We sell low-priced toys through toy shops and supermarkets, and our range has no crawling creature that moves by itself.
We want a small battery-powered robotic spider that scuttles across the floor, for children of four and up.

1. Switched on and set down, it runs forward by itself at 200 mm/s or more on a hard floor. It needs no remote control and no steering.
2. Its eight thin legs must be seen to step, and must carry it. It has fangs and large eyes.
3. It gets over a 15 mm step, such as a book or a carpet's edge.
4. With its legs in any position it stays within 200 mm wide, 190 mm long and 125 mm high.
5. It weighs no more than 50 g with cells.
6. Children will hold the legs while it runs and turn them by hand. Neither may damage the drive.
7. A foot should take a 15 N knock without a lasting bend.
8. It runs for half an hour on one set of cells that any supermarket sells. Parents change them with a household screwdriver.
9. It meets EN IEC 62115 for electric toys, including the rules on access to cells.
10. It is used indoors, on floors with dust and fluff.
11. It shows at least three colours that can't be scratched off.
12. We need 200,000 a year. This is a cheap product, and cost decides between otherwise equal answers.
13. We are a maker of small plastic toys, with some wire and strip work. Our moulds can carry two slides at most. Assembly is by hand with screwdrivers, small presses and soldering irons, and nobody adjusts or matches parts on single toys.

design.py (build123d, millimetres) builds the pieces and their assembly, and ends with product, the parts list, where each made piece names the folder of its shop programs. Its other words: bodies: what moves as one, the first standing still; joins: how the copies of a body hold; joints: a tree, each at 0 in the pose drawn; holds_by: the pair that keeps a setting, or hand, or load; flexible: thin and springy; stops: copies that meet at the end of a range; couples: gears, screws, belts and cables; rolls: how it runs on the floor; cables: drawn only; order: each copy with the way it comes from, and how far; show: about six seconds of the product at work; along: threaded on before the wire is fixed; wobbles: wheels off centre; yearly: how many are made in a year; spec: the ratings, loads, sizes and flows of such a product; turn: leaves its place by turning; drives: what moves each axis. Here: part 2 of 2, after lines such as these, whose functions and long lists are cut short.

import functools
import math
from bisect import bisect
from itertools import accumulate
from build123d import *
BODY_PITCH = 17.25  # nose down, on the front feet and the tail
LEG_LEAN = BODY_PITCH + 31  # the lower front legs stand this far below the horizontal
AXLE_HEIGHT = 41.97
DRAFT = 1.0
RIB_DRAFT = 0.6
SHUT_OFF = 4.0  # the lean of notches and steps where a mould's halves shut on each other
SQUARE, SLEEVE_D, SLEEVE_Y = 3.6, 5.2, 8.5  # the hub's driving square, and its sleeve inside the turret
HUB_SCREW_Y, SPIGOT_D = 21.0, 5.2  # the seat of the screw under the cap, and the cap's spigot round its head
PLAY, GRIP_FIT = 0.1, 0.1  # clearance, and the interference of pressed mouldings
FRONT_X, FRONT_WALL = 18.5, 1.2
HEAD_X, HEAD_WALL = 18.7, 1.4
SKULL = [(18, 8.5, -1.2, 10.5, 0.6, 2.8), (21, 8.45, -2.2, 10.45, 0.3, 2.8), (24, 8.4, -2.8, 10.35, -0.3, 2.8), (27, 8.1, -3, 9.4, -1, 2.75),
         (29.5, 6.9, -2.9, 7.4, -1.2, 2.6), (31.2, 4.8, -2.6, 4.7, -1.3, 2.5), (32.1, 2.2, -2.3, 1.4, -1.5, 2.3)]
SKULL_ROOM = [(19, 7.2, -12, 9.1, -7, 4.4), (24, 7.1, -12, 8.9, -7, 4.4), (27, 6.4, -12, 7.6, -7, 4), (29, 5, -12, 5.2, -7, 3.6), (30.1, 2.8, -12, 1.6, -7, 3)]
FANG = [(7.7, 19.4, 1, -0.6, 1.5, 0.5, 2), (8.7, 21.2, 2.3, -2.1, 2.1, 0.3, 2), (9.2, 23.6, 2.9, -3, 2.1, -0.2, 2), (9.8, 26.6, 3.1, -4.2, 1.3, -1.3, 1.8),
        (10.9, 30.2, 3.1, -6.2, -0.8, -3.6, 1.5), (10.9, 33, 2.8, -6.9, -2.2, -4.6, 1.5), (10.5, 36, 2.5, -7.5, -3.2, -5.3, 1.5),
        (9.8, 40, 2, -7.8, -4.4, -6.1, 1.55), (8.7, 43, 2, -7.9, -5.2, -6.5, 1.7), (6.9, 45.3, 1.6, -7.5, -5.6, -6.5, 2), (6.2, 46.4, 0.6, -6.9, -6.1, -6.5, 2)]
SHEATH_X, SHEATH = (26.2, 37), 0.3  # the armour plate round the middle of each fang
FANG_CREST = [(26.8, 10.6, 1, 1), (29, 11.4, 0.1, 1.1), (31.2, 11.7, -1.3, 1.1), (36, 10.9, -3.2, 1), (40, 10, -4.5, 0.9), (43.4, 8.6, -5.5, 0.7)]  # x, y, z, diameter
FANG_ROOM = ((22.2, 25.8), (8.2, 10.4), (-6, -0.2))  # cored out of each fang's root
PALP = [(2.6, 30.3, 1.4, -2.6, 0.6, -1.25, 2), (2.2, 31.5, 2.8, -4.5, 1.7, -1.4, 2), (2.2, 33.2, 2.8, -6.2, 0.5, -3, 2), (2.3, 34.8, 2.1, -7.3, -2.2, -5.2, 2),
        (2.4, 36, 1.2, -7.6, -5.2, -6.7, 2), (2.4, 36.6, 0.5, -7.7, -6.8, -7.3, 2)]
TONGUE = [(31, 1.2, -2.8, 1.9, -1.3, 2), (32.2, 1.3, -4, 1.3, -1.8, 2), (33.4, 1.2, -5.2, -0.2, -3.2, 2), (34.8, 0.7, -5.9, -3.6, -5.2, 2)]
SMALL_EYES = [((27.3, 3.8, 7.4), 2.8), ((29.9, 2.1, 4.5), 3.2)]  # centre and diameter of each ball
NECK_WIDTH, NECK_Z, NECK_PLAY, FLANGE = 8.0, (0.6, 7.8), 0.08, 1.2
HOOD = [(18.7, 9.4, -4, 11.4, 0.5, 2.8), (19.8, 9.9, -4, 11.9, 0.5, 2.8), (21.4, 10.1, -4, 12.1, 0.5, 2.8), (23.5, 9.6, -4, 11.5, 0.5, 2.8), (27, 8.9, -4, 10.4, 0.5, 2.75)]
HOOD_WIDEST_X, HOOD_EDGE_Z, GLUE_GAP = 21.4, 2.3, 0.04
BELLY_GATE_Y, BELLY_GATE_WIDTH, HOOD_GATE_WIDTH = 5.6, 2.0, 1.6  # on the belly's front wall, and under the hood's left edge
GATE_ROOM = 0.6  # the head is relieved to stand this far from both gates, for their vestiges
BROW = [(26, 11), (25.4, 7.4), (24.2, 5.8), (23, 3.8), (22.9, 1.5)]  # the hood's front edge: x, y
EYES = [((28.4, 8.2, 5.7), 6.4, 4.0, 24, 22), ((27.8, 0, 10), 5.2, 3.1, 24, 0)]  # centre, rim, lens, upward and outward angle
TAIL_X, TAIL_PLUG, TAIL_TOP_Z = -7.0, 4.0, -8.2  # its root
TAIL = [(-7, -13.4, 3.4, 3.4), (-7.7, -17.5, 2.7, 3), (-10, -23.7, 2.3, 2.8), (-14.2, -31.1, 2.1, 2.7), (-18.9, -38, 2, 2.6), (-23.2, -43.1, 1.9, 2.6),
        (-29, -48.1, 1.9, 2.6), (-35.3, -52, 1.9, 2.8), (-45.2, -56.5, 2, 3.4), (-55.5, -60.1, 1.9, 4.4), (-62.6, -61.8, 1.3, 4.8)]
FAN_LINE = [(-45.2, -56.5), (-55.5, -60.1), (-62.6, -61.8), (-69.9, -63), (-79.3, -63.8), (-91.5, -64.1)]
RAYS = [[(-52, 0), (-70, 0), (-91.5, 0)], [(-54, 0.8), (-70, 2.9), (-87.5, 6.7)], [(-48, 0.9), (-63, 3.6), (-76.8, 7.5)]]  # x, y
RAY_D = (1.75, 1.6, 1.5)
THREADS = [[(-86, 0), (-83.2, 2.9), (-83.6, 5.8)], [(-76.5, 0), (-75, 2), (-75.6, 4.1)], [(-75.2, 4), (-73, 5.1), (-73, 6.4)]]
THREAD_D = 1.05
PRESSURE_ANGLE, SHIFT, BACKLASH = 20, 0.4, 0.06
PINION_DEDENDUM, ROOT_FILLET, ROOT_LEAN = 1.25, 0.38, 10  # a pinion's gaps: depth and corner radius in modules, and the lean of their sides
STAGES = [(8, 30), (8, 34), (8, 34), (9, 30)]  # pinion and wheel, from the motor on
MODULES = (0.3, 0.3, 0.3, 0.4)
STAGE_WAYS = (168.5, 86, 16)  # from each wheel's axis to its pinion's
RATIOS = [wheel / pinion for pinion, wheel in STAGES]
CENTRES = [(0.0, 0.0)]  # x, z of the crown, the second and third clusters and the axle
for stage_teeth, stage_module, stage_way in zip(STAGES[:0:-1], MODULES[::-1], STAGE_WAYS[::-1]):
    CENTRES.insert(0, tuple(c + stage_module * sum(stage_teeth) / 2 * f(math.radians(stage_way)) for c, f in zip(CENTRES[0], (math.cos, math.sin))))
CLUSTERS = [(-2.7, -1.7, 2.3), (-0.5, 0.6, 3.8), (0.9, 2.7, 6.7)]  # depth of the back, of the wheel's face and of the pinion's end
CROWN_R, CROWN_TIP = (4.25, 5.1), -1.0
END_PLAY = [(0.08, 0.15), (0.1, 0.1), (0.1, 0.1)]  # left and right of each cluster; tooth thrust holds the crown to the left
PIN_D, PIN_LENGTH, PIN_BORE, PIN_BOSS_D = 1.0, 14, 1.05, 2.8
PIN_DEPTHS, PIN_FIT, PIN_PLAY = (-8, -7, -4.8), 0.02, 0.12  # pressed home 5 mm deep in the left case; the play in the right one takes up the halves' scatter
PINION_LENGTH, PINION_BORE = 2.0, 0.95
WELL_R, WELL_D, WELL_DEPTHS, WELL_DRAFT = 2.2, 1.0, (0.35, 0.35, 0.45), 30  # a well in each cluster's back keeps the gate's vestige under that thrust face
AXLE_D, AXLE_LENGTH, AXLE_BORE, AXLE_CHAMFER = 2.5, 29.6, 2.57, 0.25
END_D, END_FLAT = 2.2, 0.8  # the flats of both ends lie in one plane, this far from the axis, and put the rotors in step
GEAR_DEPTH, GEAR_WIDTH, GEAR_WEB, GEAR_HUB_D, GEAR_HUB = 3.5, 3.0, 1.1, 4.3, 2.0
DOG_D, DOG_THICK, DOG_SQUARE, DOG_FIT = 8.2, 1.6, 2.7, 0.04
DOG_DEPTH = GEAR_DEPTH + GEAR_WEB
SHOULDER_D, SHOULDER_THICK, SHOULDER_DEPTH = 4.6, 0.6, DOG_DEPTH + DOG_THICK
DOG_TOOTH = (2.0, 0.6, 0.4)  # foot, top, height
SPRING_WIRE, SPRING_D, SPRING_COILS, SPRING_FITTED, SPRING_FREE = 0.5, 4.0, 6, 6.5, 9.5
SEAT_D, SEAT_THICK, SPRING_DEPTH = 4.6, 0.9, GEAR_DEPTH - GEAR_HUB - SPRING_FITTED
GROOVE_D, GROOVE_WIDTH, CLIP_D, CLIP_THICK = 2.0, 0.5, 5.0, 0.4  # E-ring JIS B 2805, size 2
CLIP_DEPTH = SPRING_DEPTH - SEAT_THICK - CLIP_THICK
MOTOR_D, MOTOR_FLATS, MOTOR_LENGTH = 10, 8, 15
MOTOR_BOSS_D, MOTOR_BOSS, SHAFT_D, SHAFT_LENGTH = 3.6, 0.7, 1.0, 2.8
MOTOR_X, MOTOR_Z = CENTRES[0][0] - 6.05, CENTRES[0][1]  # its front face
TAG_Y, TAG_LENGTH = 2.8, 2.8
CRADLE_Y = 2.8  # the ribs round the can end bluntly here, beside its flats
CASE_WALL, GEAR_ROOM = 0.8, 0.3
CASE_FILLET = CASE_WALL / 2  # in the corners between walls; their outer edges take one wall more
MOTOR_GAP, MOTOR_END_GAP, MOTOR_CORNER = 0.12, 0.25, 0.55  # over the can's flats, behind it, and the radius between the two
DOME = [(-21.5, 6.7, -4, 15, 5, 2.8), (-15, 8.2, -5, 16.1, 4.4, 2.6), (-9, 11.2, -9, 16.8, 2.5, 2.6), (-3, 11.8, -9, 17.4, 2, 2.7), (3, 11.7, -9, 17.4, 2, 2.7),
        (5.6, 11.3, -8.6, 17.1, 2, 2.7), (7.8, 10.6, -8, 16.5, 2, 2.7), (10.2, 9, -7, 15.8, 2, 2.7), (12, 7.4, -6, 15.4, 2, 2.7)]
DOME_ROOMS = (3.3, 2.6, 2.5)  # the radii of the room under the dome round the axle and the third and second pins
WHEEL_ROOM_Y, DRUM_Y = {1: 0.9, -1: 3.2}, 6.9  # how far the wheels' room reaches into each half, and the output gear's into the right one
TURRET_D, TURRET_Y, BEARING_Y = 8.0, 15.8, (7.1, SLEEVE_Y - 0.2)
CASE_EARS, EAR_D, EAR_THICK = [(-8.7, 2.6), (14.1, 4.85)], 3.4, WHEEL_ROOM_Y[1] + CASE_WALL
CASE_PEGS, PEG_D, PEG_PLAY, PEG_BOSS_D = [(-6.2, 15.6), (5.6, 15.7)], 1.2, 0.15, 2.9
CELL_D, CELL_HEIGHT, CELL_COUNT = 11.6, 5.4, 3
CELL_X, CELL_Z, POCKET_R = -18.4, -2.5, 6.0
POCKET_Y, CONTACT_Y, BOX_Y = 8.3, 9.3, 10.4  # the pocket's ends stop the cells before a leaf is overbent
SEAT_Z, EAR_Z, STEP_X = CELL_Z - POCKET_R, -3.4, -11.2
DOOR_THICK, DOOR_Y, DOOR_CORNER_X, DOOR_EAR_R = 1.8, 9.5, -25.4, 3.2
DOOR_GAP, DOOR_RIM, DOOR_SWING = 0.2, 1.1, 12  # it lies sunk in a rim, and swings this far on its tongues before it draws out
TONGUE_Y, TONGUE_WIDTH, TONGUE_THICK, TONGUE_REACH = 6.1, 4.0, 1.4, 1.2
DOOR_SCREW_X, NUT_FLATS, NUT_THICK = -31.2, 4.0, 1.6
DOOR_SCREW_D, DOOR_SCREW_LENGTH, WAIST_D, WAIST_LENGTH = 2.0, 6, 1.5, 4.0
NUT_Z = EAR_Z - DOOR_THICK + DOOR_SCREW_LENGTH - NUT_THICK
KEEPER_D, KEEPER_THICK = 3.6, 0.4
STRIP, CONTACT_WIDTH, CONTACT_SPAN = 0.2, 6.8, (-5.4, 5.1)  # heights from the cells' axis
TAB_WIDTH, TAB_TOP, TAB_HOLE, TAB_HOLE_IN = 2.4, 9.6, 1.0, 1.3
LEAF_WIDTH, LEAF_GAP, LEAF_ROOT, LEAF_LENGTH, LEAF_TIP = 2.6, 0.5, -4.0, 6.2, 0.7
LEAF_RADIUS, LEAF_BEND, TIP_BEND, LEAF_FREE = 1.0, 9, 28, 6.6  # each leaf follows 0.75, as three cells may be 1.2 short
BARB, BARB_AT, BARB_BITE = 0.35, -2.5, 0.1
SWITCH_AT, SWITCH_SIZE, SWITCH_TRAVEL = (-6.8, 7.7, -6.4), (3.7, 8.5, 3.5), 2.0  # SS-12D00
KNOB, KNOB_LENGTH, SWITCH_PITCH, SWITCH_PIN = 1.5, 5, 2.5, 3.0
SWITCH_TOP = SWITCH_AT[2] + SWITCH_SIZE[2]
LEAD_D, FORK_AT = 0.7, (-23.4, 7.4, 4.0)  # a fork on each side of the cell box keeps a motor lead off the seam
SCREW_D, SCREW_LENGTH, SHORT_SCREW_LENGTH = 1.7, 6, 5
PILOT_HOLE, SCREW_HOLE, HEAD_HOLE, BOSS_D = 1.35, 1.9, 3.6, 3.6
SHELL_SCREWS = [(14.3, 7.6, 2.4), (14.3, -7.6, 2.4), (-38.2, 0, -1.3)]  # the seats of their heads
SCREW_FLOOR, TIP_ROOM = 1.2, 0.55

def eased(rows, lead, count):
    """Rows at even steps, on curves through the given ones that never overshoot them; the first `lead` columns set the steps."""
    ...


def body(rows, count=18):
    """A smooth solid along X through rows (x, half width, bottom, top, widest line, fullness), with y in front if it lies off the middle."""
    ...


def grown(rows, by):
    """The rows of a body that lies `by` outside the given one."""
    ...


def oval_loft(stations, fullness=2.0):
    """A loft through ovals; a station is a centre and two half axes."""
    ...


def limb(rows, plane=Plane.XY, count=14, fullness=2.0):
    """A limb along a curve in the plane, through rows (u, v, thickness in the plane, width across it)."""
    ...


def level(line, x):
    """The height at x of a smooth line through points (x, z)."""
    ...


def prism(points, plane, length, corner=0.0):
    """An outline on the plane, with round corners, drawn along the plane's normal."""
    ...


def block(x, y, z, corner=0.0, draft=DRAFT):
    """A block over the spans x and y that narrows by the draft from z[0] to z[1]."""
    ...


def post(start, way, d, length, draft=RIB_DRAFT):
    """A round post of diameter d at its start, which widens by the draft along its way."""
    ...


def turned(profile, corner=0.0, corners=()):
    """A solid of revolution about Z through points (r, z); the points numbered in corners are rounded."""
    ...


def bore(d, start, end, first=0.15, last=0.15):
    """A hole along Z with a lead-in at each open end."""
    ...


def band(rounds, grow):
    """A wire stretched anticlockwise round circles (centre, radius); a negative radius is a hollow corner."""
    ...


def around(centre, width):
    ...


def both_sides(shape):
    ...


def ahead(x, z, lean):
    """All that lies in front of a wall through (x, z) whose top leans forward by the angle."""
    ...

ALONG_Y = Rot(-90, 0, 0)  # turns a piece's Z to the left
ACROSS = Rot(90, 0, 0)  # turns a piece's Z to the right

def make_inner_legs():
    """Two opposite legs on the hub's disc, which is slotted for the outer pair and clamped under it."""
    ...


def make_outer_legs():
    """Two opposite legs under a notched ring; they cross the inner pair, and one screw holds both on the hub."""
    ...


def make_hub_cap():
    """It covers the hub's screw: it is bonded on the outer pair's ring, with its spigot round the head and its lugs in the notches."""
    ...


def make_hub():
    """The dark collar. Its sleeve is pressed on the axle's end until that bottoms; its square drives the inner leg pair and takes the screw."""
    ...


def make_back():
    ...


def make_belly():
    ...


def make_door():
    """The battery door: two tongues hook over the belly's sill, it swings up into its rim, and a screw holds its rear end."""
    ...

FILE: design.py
def leaf_line():
    """The contact's leaf in the flat: where its two bends begin."""
    root, tip = (math.radians(angle) * (LEAF_RADIUS + STRIP / 2) for angle in (LEAF_BEND, TIP_BEND))
    return (LEAF_ROOT, root), (LEAF_ROOT + root + LEAF_LENGTH, tip)


def contact_outlines():
    """The barbed plate with its solder tab, and the slot that frees the leaf."""
    half, (low, high), leaf = CONTACT_WIDTH / 2, CONTACT_SPAN, LEAF_WIDTH / 2
    end, start = sum(leaf_line()[1]) + LEAF_TIP, LEAF_ROOT - 0.4
    plate = [(half - 0.8, low), (half, low + 0.8), (half, BARB_AT - 0.1), (half + BARB, BARB_AT), (half + BARB, BARB_AT + 0.4), (half, BARB_AT + 1.6),
             (half, high), (TAB_WIDTH / 2, high), (TAB_WIDTH / 2, TAB_TOP - 0.5), (TAB_WIDTH / 2 - 0.5, TAB_TOP)]
    slot = [(leaf, end), (leaf, start), (leaf + LEAF_GAP, start), (leaf + LEAF_GAP, end + LEAF_GAP)]
    return [[*side, *((-x, y) for x, y in side[::-1])] for side in (plate, slot)]


def make_contact():
    """A cell contact: barbs hold the plate in its slot, and the leaf presses on the cell."""
    plate, slot = contact_outlines()
    with BuildPart() as part:
        with BuildSketch():
            Polygon(*plate, align=None)
            Polygon(*slot, align=None, mode=Mode.SUBTRACT)
            with Locations((0, LEAF_ROOT)):
                Rectangle(LEAF_WIDTH + LEAF_GAP, slot[0][1] + 0.1 - LEAF_ROOT, align=(Align.CENTER, Align.MIN), mode=Mode.SUBTRACT)
            with Locations((0, TAB_TOP - TAB_HOLE_IN)):
                Circle(TAB_HOLE / 2, mode=Mode.SUBTRACT)
        extrude(amount=STRIP)
        r = LEAF_RADIUS + STRIP / 2
        start = Vector(LEAF_ROOT, STRIP / 2)
        way = Vector(1, 0).rotate(Axis.Z, LEAF_BEND)
        with BuildLine(mode=Mode.PRIVATE) as path:
            root = JernArc(start, (1, 0), r, LEAF_BEND)
            arm = Line(root @ 1, root @ 1 + way * LEAF_LENGTH)
            nose = JernArc(arm @ 1, way, r, -TIP_BEND)
            Line(nose @ 1, nose @ 1 + way.rotate(Axis.Z, -TIP_BEND) * LEAF_TIP)
        with BuildSketch(Plane((0, LEAF_ROOT, STRIP / 2), x_dir=(1, 0, 0), z_dir=(0, 1, 0))):
            Rectangle(LEAF_WIDTH, STRIP)
        sweep(path=Plane.YZ * path.wire())
    return part.part


# ================================================================ gears, axle and clutch
def tip_radius(teeth, module):
    """Pinions are shifted out, and wheels are shifted in."""
    return module * (teeth / 2 + (0.95 + SHIFT if teeth < 12 else 1 - SHIFT))


def base_radius(teeth, module):
    return module * teeth / 2 * math.cos(math.radians(PRESSURE_ANGLE))


def flank_angle(teeth, module, r):
    """Half the angle that an involute tooth takes up at the radius r."""
    shift, thinner = (SHIFT, 0) if teeth < 12 else (-SHIFT, BACKLASH)
    angle, here = math.radians(PRESSURE_ANGLE), math.acos(min(base_radius(teeth, module) / r, 1))
    return (module * (math.pi / 2 + 2 * shift * math.tan(angle)) - thinner) / (module * teeth) + math.tan(angle) - angle - math.tan(here) + here


def toothed(teeth, module):
    """The face of a spur gear with a tooth on X; below the base circle a wheel's gaps are fully rounded, and a pinion's have a flat floor for the wheel's tips."""
    base, tip = base_radius(teeth, module), tip_radius(teeth, module)
    root = module * (teeth / 2 - (PINION_DEDENDUM - SHIFT if teeth < 12 else 1.35 + SHIFT))
    radii = [base + (tip - base) * (k / 4) ** 1.5 for k in range(5)]
    edges = []
    for k in range(teeth):
        def at(r, side, tooth=k):
            return Vector(r, 0).rotate(Axis.Z, 360 * tooth / teeth + side * math.degrees(flank_angle(teeth, module, r)))
        edges += [Edge.make_spline([at(r, -1) for r in radii]), Edge.make_line(at(tip, -1), at(tip, 1)), Edge.make_spline([at(r, 1) for r in radii[::-1]])]
        start, floor, end = at(base, 1), at(root, 0, k + 0.5), at(base, -1, k + 1)
        if teeth < 12:
            drop = floor - (start + end) / 2
            lean = (end - start).normalized() * drop.length * math.tan(math.radians(ROOT_LEAN))
            gap = Wire.make_polygon([start, start + drop + lean, end + drop - lean, end], close=False)
            edges += gap.fillet_2d(ROOT_FILLET * module, gap.vertices().sort_by_distance(floor)[:2]).edges()
        else:
            edges.append(Edge.make_three_point_arc(start, floor, end))
    return Face(Wire(edges))


def crown_tooth():
    """A face-gear tooth on X: at each radius it is the rack that rolls on the motor's pinion there."""
    (pinion, crown), wires = STAGES[0], []
    for r in CROWN_R:
        rolling = r * pinion / crown
        slope = math.tan(math.acos(base_radius(pinion, MODULES[0]) / rolling))
        half = math.pi * r / crown - rolling * flank_angle(pinion, MODULES[0], rolling) - BACKLASH / 2
        side = [(half + (-z - rolling) * slope, z) for z in (CLUSTERS[0][1], -rolling)]
        side.append((half - (rolling + CROWN_TIP) * max(slope, 0.5), CROWN_TIP))
        wires.append(Wire.make_polygon([(r, y, z) for y, z in side] + [(r, -y, z) for y, z in side[::-1]]))
    return Solid.make_loft(wires, ruled=True)


def cluster(stage):
    """A wheel with the next stage's pinion on its face; Z is the depth."""
    back, face, end = CLUSTERS[stage]
    with BuildPart() as part:
        with BuildSketch(Plane.XY.offset(back)):
            if stage:
                add(toothed(STAGES[stage][1], MODULES[stage]))
            else:
                Circle(CROWN_R[1] + 0.06)
        extrude(amount=face - back)
        if not stage:
            with PolarLocations(0, STAGES[0][1]):
                add(crown_tooth())
            add(post((0, 0, CROWN_TIP + PLAY), (0, 0, -1), 2 * tip_radius(STAGES[1][0], MODULES[1]) + PLAY, CROWN_TIP + PLAY - face))  # shrouds the pinion's idle end
        with BuildSketch(Plane.XY.offset(face)):
            add(toothed(STAGES[stage + 1][0], MODULES[stage + 1]))
        extrude(amount=end - face)
        add(bore(PIN_BORE, back, end, 0.2, 0), mode=Mode.SUBTRACT)
        add(post((WELL_R, 0, back + WELL_DEPTHS[stage]), (0, 0, -1), WELL_D, WELL_DEPTHS[stage], WELL_DRAFT), mode=Mode.SUBTRACT)
    return part.part


def make_crown_gear():
    return cluster(0)


def make_second_gear():
    return cluster(1)


def make_third_gear():
    return cluster(2)


def make_pinion():
    with BuildPart() as part:
        with BuildSketch():
            add(toothed(STAGES[0][0], MODULES[0]))
        extrude(amount=PINION_LENGTH)
        add(bore(PINION_BORE, 0, PINION_LENGTH, 0.1, 0), mode=Mode.SUBTRACT)
    return part.part


def dog_teeth(inner):
    """Six ribs with sloping flanks on the clutch face."""
    foot, top, height = DOG_TOOTH
    rib = prism([(-foot / 2, 0), (foot / 2, 0), (top / 2, height), (-top / 2, height)], Plane((inner, 0, DOG_DEPTH), x_dir=(0, 1, 0), z_dir=(1, 0, 0)), DOG_D / 2 + 0.4 - inner)
    return [Rot(0, 0, 60 * k) * rib for k in range(6)]


def make_output_gear():
    """Free on the axle. The dog lies in its recess, and the spring on its hub holds its ribs in the dog's grooves."""
    with BuildPart() as part:
        with BuildSketch(Plane.XY.offset(GEAR_DEPTH)):
            add(toothed(STAGES[-1][1], MODULES[-1]))
        extrude(amount=GEAR_WIDTH)
        add(post((0, 0, GEAR_DEPTH - GEAR_HUB), (0, 0, 1), GEAR_HUB_D - 0.04, GEAR_HUB))
        add(post((0, 0, DOG_DEPTH), (0, 0, 1), DOG_D + 0.4, GEAR_WIDTH), mode=Mode.SUBTRACT)
        add(dog_teeth(2.7))
        add(bore(AXLE_BORE, GEAR_DEPTH - GEAR_HUB, DOG_DEPTH, 0, 0.2), mode=Mode.SUBTRACT)
    return part.part


def make_clutch_dog():
    """It sits on the axle's square, and the spring holds it against the shoulder."""
    with BuildPart() as part:
        add(turned([(0, DOG_DEPTH), (DOG_D / 2, DOG_DEPTH), (DOG_D / 2 - 0.03, SHOULDER_DEPTH), (0, SHOULDER_DEPTH)], 0.3, (2,)))
        with BuildSketch(Plane.XY.offset(DOG_DEPTH)):
            RectangleRounded(DOG_SQUARE - DOG_FIT, DOG_SQUARE - DOG_FIT, 0.25)
        extrude(amount=DOG_THICK, mode=Mode.SUBTRACT)
        chamfer(part.faces().sort_by(Axis.Z)[-1].inner_wires()[0].edges(), 0.2)
        add(dog_teeth(2.5), mode=Mode.SUBTRACT)
    return part.part


def make_spring_seat():
    """A washer between the spring and the axle's clip."""
    with BuildPart() as part:
        add(turned([(0, 0), (SEAT_D / 2, 0), (SEAT_D / 2 - 0.02, SEAT_THICK), (0, SEAT_THICK)], 0.15, (2,)))
        add(bore(AXLE_D + PLAY, 0, SEAT_THICK, 0, 0.15), mode=Mode.SUBTRACT)
    return part.part


def make_clutch_spring():
    """The room that the coils take up as fitted."""
    with BuildPart() as part:
        with BuildSketch():
            Circle(SPRING_D / 2)
            Circle(SPRING_D / 2 - SPRING_WIRE, mode=Mode.SUBTRACT)
        extrude(amount=SPRING_FITTED)
    return part.part


def axle_profile():
    """The axle as headed, (r, z), before its square, flats and groove."""
    r, end = AXLE_D / 2, AXLE_LENGTH / 2
    nose = [(r, SLEEVE_Y - 0.1), (END_D / 2, SLEEVE_Y + 0.2), (END_D / 2, end - AXLE_CHAMFER), (END_D / 2 - AXLE_CHAMFER, end), (0, end)]
    corner, far = DOG_SQUARE / math.sqrt(2) - 0.15, SHOULDER_DEPTH + SHOULDER_THICK
    middle = [(r, DOG_DEPTH + 0.05), (corner, DOG_DEPTH + 0.25), (corner, SHOULDER_DEPTH), (SHOULDER_D / 2, SHOULDER_DEPTH), (SHOULDER_D / 2, far), (r, far)]
    return [*((v, -z) for v, z in nose[::-1]), *middle, *nose]


def make_axle():
    """A shoulder and a square for the dog, a groove for the clip, and two thinner ends with flats for the hubs."""
    with BuildPart() as part:
        add(turned(axle_profile()))
        with BuildSketch(Plane.XY.offset(DOG_DEPTH)):
            Circle(SHOULDER_D / 2)
            Rectangle(DOG_SQUARE, DOG_SQUARE, mode=Mode.SUBTRACT)
        extrude(amount=DOG_THICK, mode=Mode.SUBTRACT)
        for way in (1, -1):
            add(block((END_FLAT, AXLE_D), around(0, 2 * AXLE_D), (way * SLEEVE_Y, way * AXLE_LENGTH), draft=0), mode=Mode.SUBTRACT)
        with BuildSketch(Plane.XY.offset(CLIP_DEPTH)):
            Circle(AXLE_D)
            Circle(GROOVE_D / 2, mode=Mode.SUBTRACT)
        extrude(amount=GROOVE_WIDTH, mode=Mode.SUBTRACT)
    return part.part


# ================================================================ gear case
def case_height(way):
    """The top (way 1) or underside (-1) of the motor's housing."""
    return MOTOR_Z + way * (MOTOR_FLATS / 2 + MOTOR_GAP + CASE_WALL)


def case_rounds(radii, waist):
    """Circles round the axle, the three pins and the motor; the hollow under the motor has its centre at x = waist."""
    rear, high, r = MOTOR_X - MOTOR_LENGTH - MOTOR_END_GAP, MOTOR_FLATS / 2 + MOTOR_GAP, MOTOR_CORNER
    return [*zip(map(Vector, CENTRES[::-1]), [*radii, CROWN_R[1] + 0.06 + GEAR_ROOM]), (Vector(MOTOR_X - 2.4, MOTOR_Z + high + 3), -3),
            (Vector(rear + r, MOTOR_Z + high - r), r), (Vector(rear + r, MOTOR_Z - high + r), r), (Vector(waist, MOTOR_Z - high - 2.4), -2.4)]


def housing(side, wall):
    """The room (wall 0) or the outside of a half: a flat box round the wheels, a dome over the motor and the pins, and on the right a drum round the output gear."""
    def drawn(rounds, y):
        ends = [(wall, 0), (wall - y * math.tan(math.radians(RIB_DRAFT)), y)]
        return Solid.make_loft([Plane.XZ.offset(-side * at) * band(rounds, grow) for grow, at in ends], ruled=True)

    def rounded(tier):
        return tier.fillet(CASE_FILLET + wall, [edge for edge in tier.edges() if min(side * (edge @ t).Y for t in (0, 1)) > CASE_FILLET])

    def ledge(y, inner):
        """A floor at y, from which the next tier's wall rises in a fillet."""
        step = (block((-40, 40), (-side, side * y), (-40, 40), draft=0) + drawn(inner, y + 1)).solid()
        return step.fillet(CASE_FILLET, [edge for face in step.faces() for wire in face.inner_wires() for edge in wire.edges()])

    wheels = [tip_radius(wheel, module) + GEAR_ROOM + 0.05 for (_, wheel), module in zip(STAGES[:0:-1], MODULES[::-1])]
    drum = [(Vector(CENTRES[3]), wheels[0]), (Vector(CENTRES[2]), tip_radius(STAGES[3][0], MODULES[3]) + GEAR_ROOM + 0.05)]
    dome = case_rounds(DOME_ROOMS, -6)
    tiers = [(case_rounds(wheels, -8.6), WHEEL_ROOM_Y[side] + wall)] + [(drum, DRUM_Y + wall)] * (side < 0)
    with BuildPart() as part:
        for rounds, y in tiers:
            add(rounded(drawn(rounds, y + 1.5 * CASE_FILLET)) & ledge(y, dome) if wall else rounded(drawn(rounds, y)))
        add(rounded((drawn(dome, 13) & body(DOME if wall else grown(DOME, -CASE_WALL - 0.1), 16)).solid()))
    return part.part


def turret(side):
    """The square-topped turret that lies in the shells' notches; the axle's bearing is at its inner end."""
    with BuildPart() as part:
        for y in (BEARING_Y[0], TURRET_Y):
            r = TURRET_D / 2 + (TURRET_Y - y) * math.tan(math.radians(RIB_DRAFT))
            with BuildSketch(Plane.XZ.offset(-side * y)) as outline:
                Rectangle(2 * r, 2 * r)
                fillet(outline.vertices().group_by(Axis.Y)[-1], r - 2.6)
                fillet(outline.vertices().group_by(Axis.Y)[0], r - 0.1)
        loft(ruled=True)
    return part.part


def boss_face(side, stage):
    """How far from the middle a pin's boss ends, toward its own side."""
    back, _, end = CLUSTERS[stage]
    return END_PLAY[stage][side < 0] + (end if side < 0 else -back)


def pin_boss(side, stage):
    """The boss that carries a gear's pin and takes its thrust; on the left, half of it is cut back for the wheel before."""
    x, z = CENTRES[stage]
    boss = post((x, side * boss_face(side, stage), z), (0, side, 0), PIN_BOSS_D, 14)
    if side > 0 and stage:
        clear = Plane((x, 0, z), x_dir=Vector(CENTRES[stage - 1][0] - x, 0, CENTRES[stage - 1][1] - z), z_dir=(0, 1, 0))
        boss -= clear * Solid.make_box(4, 6, 0.3 - CLUSTERS[stage - 1][0] + 3, Plane((0, -3, -3)))
    return boss


@functools.cache
def case_skin(side):
    """A half of the gear case as one solid: left (side 1) or right (-1). Its dome shows red through the back's windows."""
    with BuildPart() as part:
        add(housing(side, CASE_WALL))
        add(turret(side))
        if side > 0:
            add(pin_boss(side, 2) & block((-20, 20), (-3, 1), (-20, 20), draft=0))
            add(ALONG_Y * block((SWITCH_AT[0] + 1, -2.5), (-SWITCH_TOP - 1.3, -SWITCH_TOP - 0.05), (1, SWITCH_AT[1] + 2), draft=RIB_DRAFT))  # holds the switch down
        rear, front = CASE_EARS
        with BuildSketch(Plane.XZ):
            SlotCenterPoint((rear[0] + 0.6, rear[1] + 1.2), rear, EAR_D)
        extrude(amount=-side * (WHEEL_ROOM_Y[side] + CASE_WALL), taper=RIB_DRAFT)
        add(post((front[0], 0, front[1]), (0, side, 0), EAR_D, WHEEL_ROOM_Y[side] + CASE_WALL, -RIB_DRAFT))
        for x, z in CASE_PEGS:
            add(post((x, 0, z), (0, side, 0), PEG_BOSS_D, 2.4, -DRAFT))
            if side > 0:
                add(ACROSS * Pos(x, z) * turned([(0, 0), (PEG_D / 2, 0), (PEG_D / 2, 1.4), (PEG_D / 2 - 0.2, 1.7), (0, 1.7)]))
        inward = ALONG_Y if side > 0 else ACROSS
        add(post((0, side * BEARING_Y[1], 0), (0, side, 0), SLEEVE_D + 0.3, TURRET_Y), mode=Mode.SUBTRACT)
        add(inward * bore(SLEEVE_D + 0.4, TURRET_Y - 0.4, TURRET_Y, 0, 0.3), mode=Mode.SUBTRACT)
    return part.part


@functools.cache
def case_room(side):
    """What the core forms: the room in that half, less the bosses and the motor's cradle, and all its holes."""
    inward = ALONG_Y if side > 0 else ACROSS
    with BuildPart() as part:
        add(housing(side, 0))
        add(post((0, side * BEARING_Y[0], 0), (0, side, 0), TURRET_D - 0.4, 8), mode=Mode.SUBTRACT)
        add(inward * block((-TURRET_D, -SLEEVE_D / 2), (0, -side * SLEEVE_D / 2), (TURRET_Y, BEARING_Y[0]), draft=RIB_DRAFT), mode=Mode.SUBTRACT)  # ties it to the wall
        x, z = CASE_EARS[1]
        add(post((x, 0, z), (0, side, 0), EAR_D - 0.3, 5), mode=Mode.SUBTRACT)
        # The motor's front face stops on a rib; on the left this runs on behind the crown's teeth and takes their thrust.
        add(Pos(0, 0, MOTOR_Z) * inward * block((MOTOR_X - 0.02, CENTRES[0][0] if side > 0 else MOTOR_X + 1.2), around(0, 1.2), (12, boss_face(1, 0)), draft=0.5), mode=Mode.SUBTRACT)
        for x in (MOTOR_X - 1.6, MOTOR_X - MOTOR_LENGTH + 4):
            rib = Pos(x, 0, MOTOR_Z) * inward * block(around(0, 1.1), around(0, MOTOR_FLATS + 2.2), (12, CRADLE_Y), draft=0.5)
            add(rib - post((x - 1, 0, MOTOR_Z), (1, 0, 0), MOTOR_D + 0.04, 2, 0), mode=Mode.SUBTRACT)
        for stage, ((x, z), pin) in enumerate(zip(CENTRES, PIN_DEPTHS)):
            add(pin_boss(side, stage), mode=Mode.SUBTRACT)
            top = boss_face(side, stage)
            hole = bore(PIN_D - PIN_FIT, top, -pin, 0.2, 0) if side > 0 else bore(PIN_D + PIN_PLAY, top, pin + PIN_LENGTH + 0.2, 0.35, 0)
            add(Pos(x, 0, z) * inward * hole)
        add(Pos(MOTOR_X - MOTOR_LENGTH, 0, MOTOR_Z) * inward * block((-2.5, 1), around(0, MOTOR_BOSS_D + 0.2), (0, TAG_Y + 0.9), draft=SHUT_OFF))
        add(inward * bore(AXLE_BORE, *BEARING_Y, 0.15, 0))
        for x, z in CASE_EARS:
            add(Pos(x, 0, z) * inward * bore(SCREW_HOLE if side > 0 else PILOT_HOLE, 0, WHEEL_ROOM_Y[side] + CASE_WALL, 0.25 * (side < 0), 0))
        if side < 0:
            for x, z in CASE_PEGS:
                add(Pos(x, 0, z) * inward * bore(PEG_D + PEG_PLAY, 0, 2.4, 0.15, 0))
    return part.part


def case_half(side):
    with BuildPart() as part:
        add(case_skin(side))
        add(case_room(side), mode=Mode.SUBTRACT)
    return part.part


def make_left_case():
    return case_half(1)


def make_right_case():
    return case_half(-1)


# ================================================================ bought parts
def make_motor():
    """Shaft along +Z from the front face; two solder tags at the back."""
    with BuildPart() as part:
        with BuildSketch():
            Circle(MOTOR_D / 2)
            Rectangle(MOTOR_FLATS, MOTOR_D + 1, mode=Mode.INTERSECT)
        extrude(amount=-MOTOR_LENGTH)
        fillet(part.faces().sort_by(Axis.Z)[-1].edges(), 0.4)
        add(post((0, 0, -MOTOR_LENGTH - MOTOR_BOSS), (0, 0, 1), MOTOR_BOSS_D, MOTOR_LENGTH + 2 * MOTOR_BOSS, 0))
        add(both_sides(block((-0.1, 0.1), around(TAG_Y, 1.2), (-MOTOR_LENGTH, -MOTOR_LENGTH - TAG_LENGTH), draft=0)))
        add(post((0, 0, MOTOR_BOSS), (0, 0, -1), SHAFT_D + 0.04, MOTOR_LENGTH, 0), mode=Mode.SUBTRACT)
    return part.part


def make_motor_shaft():
    with BuildPart() as part:
        add(post((0, 0, MOTOR_BOSS - MOTOR_LENGTH), (0, 0, 1), SHAFT_D, MOTOR_LENGTH - MOTOR_BOSS + SHAFT_LENGTH, 0))
        chamfer(part.edges().sort_by(Axis.Z)[-1], 0.1)
    return part.part


def make_capacitor():
    """Drawn on the motor's origin, with its leads lying on the tags."""
    start = -MOTOR_LENGTH - TAG_LENGTH + 1.2
    with BuildPart() as part:
        add(block((-1.4, 0.8), around(0, 2 * TAG_Y + 0.8), (start - 2.4, start - 5), 1, 0))
        add(both_sides(post((-0.3, TAG_Y - 0.3, start), (0, 0, -1), 0.4, 3, 0)))
    return part.part


def make_cell():
    with BuildPart() as part:
        add(turned([(0, 0), (CELL_D / 2, 0), (CELL_D / 2, CELL_HEIGHT - 0.4), (4.6, CELL_HEIGHT - 0.4), (4.4, CELL_HEIGHT), (0, CELL_HEIGHT)], 0.3, (1, 2)))
    return part.part


def make_switch():
    """Its face is on z = 0 with the knob's slot in it; three pins stand on top."""
    long, wide, high = SWITCH_SIZE
    with BuildPart() as part:
        Box(long, wide, high, align=(Align.CENTER, Align.CENTER, Align.MIN))
        Box(KNOB + 0.1, KNOB + SWITCH_TRAVEL, 1.6, align=(Align.CENTER, Align.CENTER, Align.MIN), mode=Mode.SUBTRACT)
        with Locations((0, 0, high)), GridLocations(0, SWITCH_PITCH, 1, 3):
            Box(0.6, 0.3, SWITCH_PIN, align=(Align.CENTER, Align.CENTER, Align.MIN))
    return part.part


def make_switch_knob():
    with BuildPart() as part:
        add(block(around(0, KNOB), around(0, KNOB), (1.55, -KNOB_LENGTH), draft=0))
        chamfer(part.faces().sort_by(Axis.Z)[0].edges(), 0.2)
    return part.part


def pan_screw(d, length, head_d, head_height, point):
    with BuildPart() as part:
        add(turned([(0, -length), (point[0] / 2, -length), (d / 2, point[1] - length), (d / 2, 0), (head_d / 2, 0), (head_d / 2, head_height), (0, head_height)], 0.5 * head_height, (5,)))
        for turn in (0, 90):
            recess = [(-0.28 * head_d, head_height), (-0.1, 0.25), (0.1, 0.25), (0.28 * head_d, head_height)]
            add(Rot(0, 0, turn) * prism(recess, Plane.XZ.offset(-0.2), 0.4), mode=Mode.SUBTRACT)
    return part.part

def make_shell_screw():
    return pan_screw(SCREW_D, SCREW_LENGTH, 3.2, 1.4, (0.3, 1.36))


def make_case_screw():
    return pan_screw(SCREW_D, SHORT_SCREW_LENGTH, 3.2, 1.4, (0.3, 1.36))


def make_axle_clip():
    """An E-clip, open toward X."""
    with BuildPart() as part:
        with BuildSketch():
            Circle(CLIP_D / 2)
            Circle(GROOVE_D / 2, mode=Mode.SUBTRACT)
            Rectangle(CLIP_D, 0.85 * GROOVE_D, align=(Align.MIN, Align.CENTER), mode=Mode.SUBTRACT)
        extrude(amount=CLIP_THICK)
    return part.part


def make_door_screw():
    with BuildPart() as part:
        add(pan_screw(DOOR_SCREW_D, DOOR_SCREW_LENGTH, 4, 1.6, (1.5, 0.25)))
        add(turned([(WAIST_D / 2, 0), (1.5, 0), (1.5, -WAIST_LENGTH), (WAIST_D / 2, -WAIST_LENGTH)]), mode=Mode.SUBTRACT)
    return part.part


def make_screw_keeper():
    """A nylon washer that the thread passes once; it then lies on the screw's waist."""
    with BuildPart() as part:
        with BuildSketch():
            Circle(KEEPER_D / 2)
            Circle(WAIST_D / 2 + 0.1, mode=Mode.SUBTRACT)
        extrude(amount=KEEPER_THICK)
    return part.part


def make_door_nut():
    with BuildPart() as part:
        with BuildSketch():
            RegularPolygon(NUT_FLATS / 2, 6, major_radius=False)
            Circle(DOOR_SCREW_D / 2, mode=Mode.SUBTRACT)
        extrude(amount=NUT_THICK)
    return part.part


def make_gear_pin():
    with BuildPart() as part:
        Cylinder(PIN_D / 2, PIN_LENGTH, align=(Align.CENTER, Align.CENTER, Align.MIN))
        chamfer(part.edges().filter_by(GeomType.CIRCLE), 0.1)
    return part.part


# ================================================================ head and hood
def make_head():
    """The red head, cored out from below, with fangs, palps, four small eyes and a flanged neck."""
    back = FRONT_X - FRONT_WALL - PLAY
    with BuildPart() as part:
        add(body(SKULL, 14) & ahead(HEAD_X, NECK_Z[0], DRAFT))
        add(both_sides(body(FANG, 24)))
        add(both_sides(body([(y + SHEATH / 3, x, half + SHEATH, bottom - SHEATH, top + SHEATH / 2, *rest) for y, x, half, bottom, top, *rest in eased(FANG, 5, 24) if SHEATH_X[0] < x < SHEATH_X[1]], 8)))
        add(both_sides(oval_loft([(Vector(x, y, z - d / 4), Vector(0, d * 0.7, 0), Vector(0, 0, d / 2)) for x, y, z, d in eased(FANG_CREST, 3, 12)])))
        for palp in both_sides(body(PALP, 12)):
            add(palp)
        add(body(TONGUE, 8))
        for centre, d in SMALL_EYES:
            add(both_sides(Pos(centre) * Rot(0, -45, 0) * Rot(0, 0, 180) * Solid.make_sphere(d / 2)))
        add(body(SKULL_ROOM, 10) & ahead(HEAD_X + HEAD_WALL, 0, DRAFT), mode=Mode.SUBTRACT)
        add(both_sides(block(*FANG_ROOM, 0.9)), mode=Mode.SUBTRACT)
        add(block((FRONT_X - 1, FRONT_X + GATE_ROOM + 0.15), around(BELLY_GATE_Y, BELLY_GATE_WIDTH + 1), (12, -3), draft=RIB_DRAFT), mode=Mode.SUBTRACT)
        add(block(around(HOOD_WIDEST_X, HOOD_GATE_WIDTH + 0.9), (SKULL[1][1] - 0.3, 12), (6, HOOD_EDGE_Z - GATE_ROOM)), mode=Mode.SUBTRACT)
        add(block((back - 0.5, HEAD_X + 0.8), (-NECK_WIDTH / 2, NECK_WIDTH / 2), NECK_Z))
        add(block((back - 1.15, back), (-NECK_WIDTH / 2 - FLANGE, NECK_WIDTH / 2 + FLANGE), (NECK_Z[0], NECK_Z[1] + FLANGE), 0.3, RIB_DRAFT))
    return part.part


def eye_barrel(centre, rim, lens, up, out):
    """A barrel along X, with a slanted face that carries a domed lens in a rim."""
    x, y, z = centre
    face = Pos(centre) * Rot(0, 0, out) * Rot(0, 90 - up, 0)
    r, back = rim / 2 - 0.15, HOOD_WIDEST_X - x
    with BuildPart() as part:
        add(Pos(centre) * Rot(0, 90, 0) * turned([(0, back - 2.4), (r - 1.5, back - 2.4), (r + 0.15, back), (r - 0.05, 4), (0, 4)], 1.5, (2,)))
        add(face * Solid.make_cylinder(10, 10), mode=Mode.SUBTRACT)
        fillet(part.faces().filter_by(GeomType.PLANE).sort_by(Axis.X)[-1].edges(), 0.45)
        add(face * turned([(0, -0.3), (lens / 2 - 0.3, -0.3), (lens / 2 + 0.4, 0.1), (0, 0.1)]), mode=Mode.SUBTRACT)
        add(face * (Pos(0, 0, 0.45 - 0.85 * lens) * Rot(0, 90, 0) * Solid.make_sphere(0.85 * lens) & post((0, 0, -0.5), (0, 0, 1), lens + 0.3, 2, 0)))
    return part.part


@functools.cache
def hood_skin():
    with BuildPart() as part:
        add(body(HOOD, 8))
        add(prism([(35, -13), *((x, -y) for x, y in BROW), *BROW[::-1], (35, 13)], Plane.XY.offset(-6), 22, 0.4), mode=Mode.SUBTRACT)
        add(Pos(HOOD_WIDEST_X, 0, HOOD_EDGE_Z) * Rot(0, -DRAFT, 0) * Solid.make_box(40, 40, 10, Plane((-20, -20, -10))), mode=Mode.SUBTRACT)
        add(both_sides(eye_barrel(*EYES[0])))
        add(eye_barrel(*EYES[1]))
    return part.part


def hood_room():
    return body(grown(SKULL, GLUE_GAP), 14)


def make_hood():
    """The silver hood with the three big eyes; it is set on the skull from above and bonded there."""
    with BuildPart() as part:
        add(hood_skin())
        add(hood_room(), mode=Mode.SUBTRACT)
    return part.part


# ================================================================ tail
def strand(plan, d, count, tip):
    """A round strand of the web through points (x, y) on the fan's curved face; a tip is rounded off."""
    line = [Vector(x, y, level(FAN_LINE, x)) for x, y in eased(plan, 2, count)]
    ways = [(line[min(k + 1, count - 1)] - line[max(k - 1, 0)]).normalized() for k in range(count)]
    sides = [way.cross(Vector(0, 0, 1)).normalized() for way in ways]
    sizes = [d / 2 * (1 - 0.12 * tip * k / (count - 1)) for k in range(count)]
    with BuildPart() as part:
        add(oval_loft([(at, side.cross(way) * r, side * r) for at, way, side, r in zip(line, ways, sides, sizes)]))
        if tip:
            add(Pos(line[-1]) * Solid.make_sphere(sizes[-1] + 0.06))
    return part.part


def make_tail():
    """A springy stem on a square plug, ending in a web of five rays."""
    half = TAIL_PLUG / 2
    with BuildPart() as part:
        add(block((TAIL_X - half, TAIL_X + half), (-half, half), (TAIL[0][1] - 0.6, TAIL_TOP_Z), 0.8))
        add(limb(TAIL, Plane.XZ, 24))
        add(Pos(TAIL_X, 0) * bore(PILOT_HOLE, TAIL_TOP_Z + SCREW_FLOOR - SHORT_SCREW_LENGTH - 1, TAIL_TOP_Z, 0, 0.25), mode=Mode.SUBTRACT)
        add(strand(RAYS[0], RAY_D[0], 8, True))
        for plan, d in zip(RAYS[1:], RAY_D[1:]):
            add(both_sides(strand(plan, d, 8, True)))
        for plan in THREADS:
            for thread in both_sides(strand([(x, y or 0.25) for x, y in plan], THREAD_D, 7, False)):
                add(thread)
    return part.part


# ================================================================ places
BODY = Pos(0, 0, AXLE_HEIGHT) * Rot(0, BODY_PITCH, 0)
ROTORS = [Pos(0, 0, AXLE_HEIGHT) * Rot(0, LEG_LEAN + ahead_by, 0) * Rot(0, 0, turn) for ahead_by, turn in ((90, 0), (0, 180))]
PHASES = [BODY_PITCH - LEG_LEAN]  # how far each gear is turned so that its teeth mesh, from the crown on
for (pinion_teeth, wheel_teeth), stage_way in zip(STAGES[:0:-1], STAGE_WAYS[::-1]):
    PHASES.insert(0, stage_way + 180 + (180 + (stage_way - PHASES[0]) * wheel_teeth) / pinion_teeth)
GEARS = [BODY * Pos(x, 0, z) * ACROSS * Rot(0, 0, phase) for (x, z), phase in zip(CENTRES, PHASES)]
AXLE = GEARS[-1]
MOTOR = BODY * Pos(MOTOR_X, 0, MOTOR_Z) * Rot(0, 90, 0)
PINION = MOTOR * Pos(0, 0, SHAFT_LENGTH - PINION_LENGTH) * Rot(0, 0, 90 + 180 / STAGES[0][0] - RATIOS[0] * (PHASES[0] - 180))
CONTACTS = [BODY * Pos(CELL_X, 0, CELL_Z) * Rot(0, 0, turn) * Pos(0, CONTACT_Y, 0) * ACROSS for turn in (0, 180)]
SWITCH = BODY * Pos(SWITCH_AT)
FROM_BELOW = Rot(180, 0, 0)


def spot(x, y, z):
    """A point of the body in the room."""
    return [round(v, 3) for v in (BODY * Pos(x, y, z)).position]


def way(x, y, z):
    return [round(v, 5) for v in (Rot(0, BODY_PITCH, 0) * Pos(x, y, z)).position]


def put(copies, direction=None, travel=30):
    step = {"put": copies if isinstance(copies, list) else [copies]}
    return {**step, "from": way(*direction), "travel": travel} if direction else step


def hinge(name, at, axis=(0, 1, 0)):
    return {"name": name, "type": "hinge", "on": "body", "moves": name, "at": spot(*at), "axis": way(*axis)}


def moulded(folder, material, finish):
    return {"folder": folder, "material": material, "finish": finish}


def lead(colour, *points):
    """A stranded 30 AWG lead through points of the body."""
    ways = [Vector(b) - Vector(a) for a, b in zip([points[0], *points], [*points[1:], points[-1]])]
    return {"d": LEAD_D, "finish": f"{colour} plastic", "through": [["body", spot(*p), way(*w.normalized())] for p, w in zip(points, ways)]}


if __name__ == "__main__":
    inner_legs, outer_legs, hub, contact = make_inner_legs(), make_outer_legs(), make_hub(), make_contact()
    cell, gear_pin, shell_screw, case_screw = make_cell(), make_gear_pin(), make_shell_screw(), make_case_screw()
    hub_cap = make_hub_cap()
    assembly = Compound(children=[
        BODY * make_belly(),  # Belly-1
        BODY * make_back(),  # Back shell-1
        BODY * make_head(),  # Head-1
        BODY * make_hood(),  # Hood-1
        BODY * make_tail(),  # Tail-1
        BODY * make_door(),  # Battery door-1
        BODY * make_left_case(),  # Left gear case-1
        BODY * make_right_case(),  # Right gear case-1
        *[place * inner_legs for place in ROTORS],  # Inner legs
        *[place * Rot(0, 90, 0) * outer_legs for place in ROTORS],  # Outer legs
        *[AXLE * Rot(turn, 0, 0) * hub for turn in (180, 0)],  # Hub
        *[place * ALONG_Y * Pos(0, 0, HUB_SCREW_Y) * case_screw for place in ROTORS],  # Hub screw
        *[place * Rot(0, 90, 0) * ALONG_Y * hub_cap for place in ROTORS],  # Hub cap
        AXLE * make_axle(),  # Axle-1
        AXLE * make_clutch_dog(),  # Clutch dog-1
        AXLE * make_output_gear(),  # Output gear-1
        AXLE * Pos(0, 0, SPRING_DEPTH) * make_clutch_spring(),  # Clutch spring-1
        AXLE * Pos(0, 0, SPRING_DEPTH - SEAT_THICK) * make_spring_seat(),  # Spring seat-1
        AXLE * Pos(0, 0, CLIP_DEPTH) * make_axle_clip(),  # Axle clip-1
        GEARS[2] * make_third_gear(),  # Third gear-1
        GEARS[1] * make_second_gear(),  # Second gear-1
        GEARS[0] * make_crown_gear(),  # Crown gear-1
        *[place * Pos(0, 0, depth) * gear_pin for place, depth in zip(GEARS, PIN_DEPTHS)],  # Gear pin
        PINION * make_pinion(),  # Pinion-1
        MOTOR * make_motor(),  # Motor-1
        MOTOR * make_motor_shaft(),  # Motor shaft-1
        MOTOR * make_capacitor(),  # Capacitor-1
        *[place * contact for place in CONTACTS],  # Contact
        *[BODY * Pos(CELL_X, (CELL_COUNT / 2 - k) * CELL_HEIGHT, CELL_Z) * ACROSS * cell for k in range(CELL_COUNT)],  # Cell
        SWITCH * make_switch(),  # Switch-1
        SWITCH * Pos(0, -SWITCH_TRAVEL / 2, 0) * make_switch_knob(),  # Switch knob-1
        *[BODY * Pos(seat) * FROM_BELOW * shell_screw for seat in SHELL_SCREWS],  # Shell screw
        *[BODY * Pos(x, EAR_THICK, z) * ALONG_Y * case_screw for x, z in CASE_EARS],  # Case screw
        BODY * Pos(TAIL_X, 0, TAIL_TOP_Z + SCREW_FLOOR) * case_screw,  # Case screw-3
        BODY * Pos(DOOR_SCREW_X, 0, EAR_Z - DOOR_THICK) * FROM_BELOW * make_door_screw(),  # Door screw-1
        BODY * Pos(DOOR_SCREW_X, 0, EAR_Z) * make_screw_keeper(),  # Screw keeper-1
        BODY * Pos(DOOR_SCREW_X, 0, NUT_Z) * Rot(0, 0, 30) * make_door_nut(),  # Door nut-1
    ])

BLUE, RED, WHITE = "#1a35a0 plastic", "#e8202e plastic", "#f0eee4 plastic"
MOTOR_NAME = "brushed DC motor M20, 10 x 8 x 15, knurled 1 mm shaft, 4.5 V 0.25 W, 17 ohm winding, 20000 rpm, 0.49 mN m stalled"
SWITCH_NAME = "slide switch SS-12D00G5, SPDT, 50 V 0.3 A"
UP, DOWN, LEFT, RIGHT, FORWARD = (0, 0, 1), (0, 0, -1), (0, 1, 0), (0, -1, 0), (1, 0, 0)
CLIP_SIDE = tuple(Vector(-1, 0, 0).rotate(Axis.Y, -PHASES[-1]))
TAB_Z, TAG_X, PIN_Z = CELL_Z + TAB_TOP - TAB_HOLE_IN, MOTOR_X - MOTOR_LENGTH - TAG_LENGTH + 0.6, SWITCH_TOP + SWITCH_PIN
SLACK = [FORK_AT, (-25.2, 7.1, 4.1), (-27.3, 6.4, 5), (-28.1, 5.7, 6.9), (-27.2, 5, 8.8), (-25, 4.4, 9.7)]  # a loop in each motor lead lets the gearbox lift out
ROTOR_PARTS = ("Hub", "Inner legs", "Outer legs", "Hub screw", "Hub cap")
product = {
    "name": "Skitter Bot spider",
    "yearly": 200000,
    "pieces": {
        "Belly": moulded("belly", "ABS", RED),
        "Back shell": moulded("back", "ABS", BLUE),
        "Head": moulded("head", "ABS", RED),
        "Hood": moulded("hood", "ABS", "#c3ccd6 plastic"),
        "Tail": moulded("tail", "PA6", BLUE),
        "Battery door": moulded("door", "ABS", RED),
        "Left gear case": moulded("left_case", "acetal (POM)", RED),
        "Right gear case": moulded("right_case", "acetal (POM)", RED),
        "Inner legs": moulded("inner_legs", "PA6", BLUE),
        "Outer legs": moulded("outer_legs", "PA6", BLUE),
        "Hub": moulded("hub", "acetal (POM)", "black plastic"),
        "Hub cap": moulded("hub_cap", "PA6", BLUE),
        "Axle": {"folder": "axle", "material": "bolt steel 23MnB4", "finish": "nickel"},
        "Clutch dog": moulded("clutch_dog", "PA6", WHITE),
        "Output gear": moulded("output_gear", "acetal (POM)", WHITE),
        "Clutch spring": {"folder": "clutch_spring", "material": "spring steel", "finish": "steel"},
        "Spring seat": moulded("spring_seat", "acetal (POM)", WHITE),
        # The small pinions are too thin to fill in acetal, so these four are nylon and run in grease.
        "Third gear": moulded("third_gear", "PA6", WHITE),
        "Second gear": moulded("second_gear", "PA6", WHITE),
        "Crown gear": moulded("crown_gear", "PA6", WHITE),
        "Pinion": moulded("pinion", "PA6", WHITE),
        "Contact": {"folder": "contact", "material": "spring steel", "finish": "nickel", "flexible": True},
        "Gear pin": {"bought": "ISO2338 1x14"},
        "Axle clip": {"bought": "E-ring retaining clip JIS B 2805 size 2", "finish": "blackened steel", "material": "spring steel", "grams": 0.03, "flexible": True},
        "Motor": {"bought": MOTOR_NAME, "finish": "zinc steel", "material": "steel", "grams": 3.2},
        "Motor shaft": {"bought": MOTOR_NAME, "finish": "steel", "material": "steel", "grams": 0.1},
        "Capacitor": {"bought": "ceramic capacitor 100 nF 50 V", "finish": "#d9a030 plastic", "material": "ceramic", "grams": 0.1},
        "Cell": {"bought": "LR44 alkaline button cell 1.5 V 120 mAh", "finish": "nickel", "material": "steel", "grams": 1.95},
        "Switch": {"bought": SWITCH_NAME, "finish": "nickel", "material": "steel", "grams": 0.25},
        "Switch knob": {"bought": SWITCH_NAME, "finish": "black plastic", "material": "acetal (POM)", "grams": 0.02},
        "Shell screw": {"bought": "TAPPING 1.7x6"},
        "Case screw": {"bought": "TAPPING 1.7x5"},
        "Hub screw": {"bought": "TAPPING 1.7x5"},
        "Door screw": {"bought": "captive pan head screw M2x6, cross recess, waisted shank", "finish": "zinc steel", "material": "steel", "grams": 0.2,
                       "threads": [{"male": True, "d": DOOR_SCREW_D, "pitch": 0.4, "from": [0, 0, -WAIST_LENGTH], "to": [0, 0, -DOOR_SCREW_LENGTH]}]},
        "Screw keeper": {"bought": "nylon retaining washer for M2 screws", "finish": WHITE, "material": "PA6", "grams": 0.01, "flexible": True},
        "Door nut": {"bought": "ISO4032 M2"},
    },
    "bodies": {
        "body": ["Belly-1"],
        "axle": ["Axle-1", "Clutch dog-1", "Output gear-1", "Clutch spring-1", "Spring seat-1", "Axle clip-1", *(f"{name}-{k}" for name in ROTOR_PARTS for k in (1, 2))],
        "third gear": ["Third gear-1"],
        "second gear": ["Second gear-1"],
        "crown gear": ["Crown gear-1"],
        "motor": ["Motor shaft-1", "Pinion-1"],
        "switch": ["Switch knob-1"],
    },
    "joins": [
        ["Hood-1", "Head-1", "glue"],
        ["Pinion-1", "Motor shaft-1", "press"],
        ["Axle clip-1", "Axle-1", "snap"],
        ["Capacitor-1", "Motor-1", "solder"],
        ["Switch-1", "Belly-1", "press"],
        ["Door nut-1", "Belly-1", "press"],
        *([name, "Axle-1", "press"] for name in ("Clutch dog-1", "Hub-1", "Hub-2")),
        *([f"Hub cap-{k}", f"Outer legs-{k}", "glue"] for k in (1, 2)),
        *([f"Contact-{k}", "Belly-1", "press"] for k in (1, 2)),
        # The pins, the switch and the nut are pressed only for assembly: blind holes, the gear case's foot and a rib of the back keep them in.
        *([f"Gear pin-{k}", "Left gear case-1", "press"] for k in (1, 2, 3)),
    ],
    "joints": [
        *(hinge(name, (x, 0, z)) for name, (x, z) in zip(("axle", "third gear", "second gear", "crown gear"), CENTRES[::-1])),
        hinge("motor", (MOTOR_X, 0, MOTOR_Z), FORWARD),
        {"name": "switch", "type": "slide", "on": "body", "moves": "switch", "at": spot(*SWITCH_AT), "axis": LEFT, "range": [0, SWITCH_TRAVEL],
         "holds_by": ["Switch-1", "Switch knob-1"]},
    ],
    "stops": [{"joint": "switch", "at": at, "between": ["Switch knob-1", "Switch-1"]} for at in (0, SWITCH_TRAVEL)],
    "couples": [
        {"follows": "third gear", "drive": "axle", "ratio": -RATIOS[3], "between": ["Third gear-1", "Output gear-1"]},
        {"follows": "second gear", "drive": "third gear", "ratio": -RATIOS[2], "between": ["Second gear-1", "Third gear-1"]},
        {"follows": "crown gear", "drive": "second gear", "ratio": -RATIOS[1], "between": ["Crown gear-1", "Second gear-1"]},
        {"follows": "motor", "drive": "crown gear", "ratio": RATIOS[0], "between": ["Pinion-1", "Crown gear-1"]},
    ],
    # The motor has 17 ohm, gives 1.99 mN m/A and idles on 20 mA; each cell adds 5 ohm. Through 226:1 and four moulded stages (0.62) the axle
    # stalls at 34 mN m on fresh cells and at 26 on spent ones (1.2 V each), unless the clutch slips first, and runs free at 82 rpm.
    # A step starts with 16 mN m (22 onto an obstacle at the axle's height) and takes 4 on average. The motor runs one way only.
    "drives": [{"joint": "axle", "by": ["Motor-1", "Motor shaft-1"], "rated": 0.016, "peak": 0.03, "speed": 490}],
    "rolls": {"along": [1, 0, 0], "wheels": [["axle", f"Inner legs-{k}", f"Outer legs-{k}"] for k in (1, 2)], "driven_by": "axle", "wobbles": True},
    # One rail: three LR44 cells in series, 4.5 V, about 50 mA running and 141 mA stalled (0.34 W in the motor); the cells' own resistance limits a stall or a short.
    # Plus contact (left), red lead, switch, yellow lead, motor with 100 nF across its tags, black lead, minus contact. All ends are soldered.
    # The switch is the only stop.
    "cables": [
        lead("red", (CELL_X, CONTACT_Y + 0.3, TAB_Z), (-14.2, 10.3, 4.8), (-10.4, 10.3, 2.8), (SWITCH_AT[0], SWITCH_AT[1] + SWITCH_PITCH, PIN_Z)),
        lead("yellow", (SWITCH_AT[0], SWITCH_AT[1], PIN_Z), (-10.6, 8.4, 2.2), (-14.6, 9.2, 4), (-18, 8.3, 5.2), (-19.9, 7.7, 5), (-22, 7.4, 4.2), *SLACK, (TAG_X, TAG_Y + 0.8, MOTOR_Z)),
        lead("black", (CELL_X, -CONTACT_Y - 0.3, TAB_Z), (-20, -9.8, 5.6), (-20.9, -8.4, 4.9), (-22.2, -7.4, 4.1), *((x, -y, z) for x, y, z in SLACK), (TAG_X, -TAG_Y - 0.8, MOTOR_Z)),
    ],
    "order": [
        {"group": "motor", "steps": [put(["Motor-1", "Motor shaft-1"]), put("Pinion-1", FORWARD, 10), put("Capacitor-1", UP, 10)]},
        {"group": "clutch", "steps": [put("Axle-1"), *(put(name, LEFT) for name in ("Clutch dog-1", "Output gear-1", "Clutch spring-1", "Spring seat-1")),
                                      put("Axle clip-1", CLIP_SIDE, 6)]},
        {"group": "gearbox", "steps": [
            put("Left gear case-1"), put(["Gear pin-1", "Gear pin-2", "Gear pin-3"], RIGHT),
            *(put(name, RIGHT, 40) for name in ("Crown gear-1", "@motor", "Second gear-1", "Third gear-1", "@clutch", "Right gear case-1")),
            put(["Case screw-1", "Case screw-2"], LEFT)]},
        {"group": "head", "steps": [put("Head-1"), put("Hood-1", UP, 15)]},
        put("Belly-1"),
        put(["Contact-1", "Contact-2"], DOWN),
        put("Door nut-1", UP),
        put(["Switch-1", "Switch knob-1"], UP),
        put("Tail-1", DOWN, 15),
        put("Case screw-3", UP),
        put("@gearbox", UP),
        put("@head", UP),
        put("Back shell-1", UP),
        put(["Shell screw-1", "Shell screw-2", "Shell screw-3"], DOWN, 15),
        *(put(f"Cell-{k}", DOWN, 15) for k in (1, 2, 3)),
        {"group": "door", "steps": [put("Battery door-1"), put("Screw keeper-1", UP, 5)]},
        {"put": ["@door"], "turn": {"at": spot(STEP_X, 0, SEAT_Z), "axis": LEFT, "angle": -DOOR_SWING}, "path": [way(-TONGUE_REACH - 0.3, 0, -0.3), way(0, 0, -12)]},
        put("Door screw-1", DOWN, 12),
        *(put(f"{name}-{k}", side, 25) for k, side in ((1, LEFT), (2, RIGHT)) for name in ROTOR_PARTS),
    ],
    "show": [{"move": {"switch": SWITCH_TRAVEL}, "seconds": 0.5}, {"move": {"axle": 720}, "seconds": 5, "steady": True}, {"move": {"switch": 0}, "seconds": 0.5}],
    "spec": {"grams": 36, "volts": 4.5, "watts": 0.25},
}
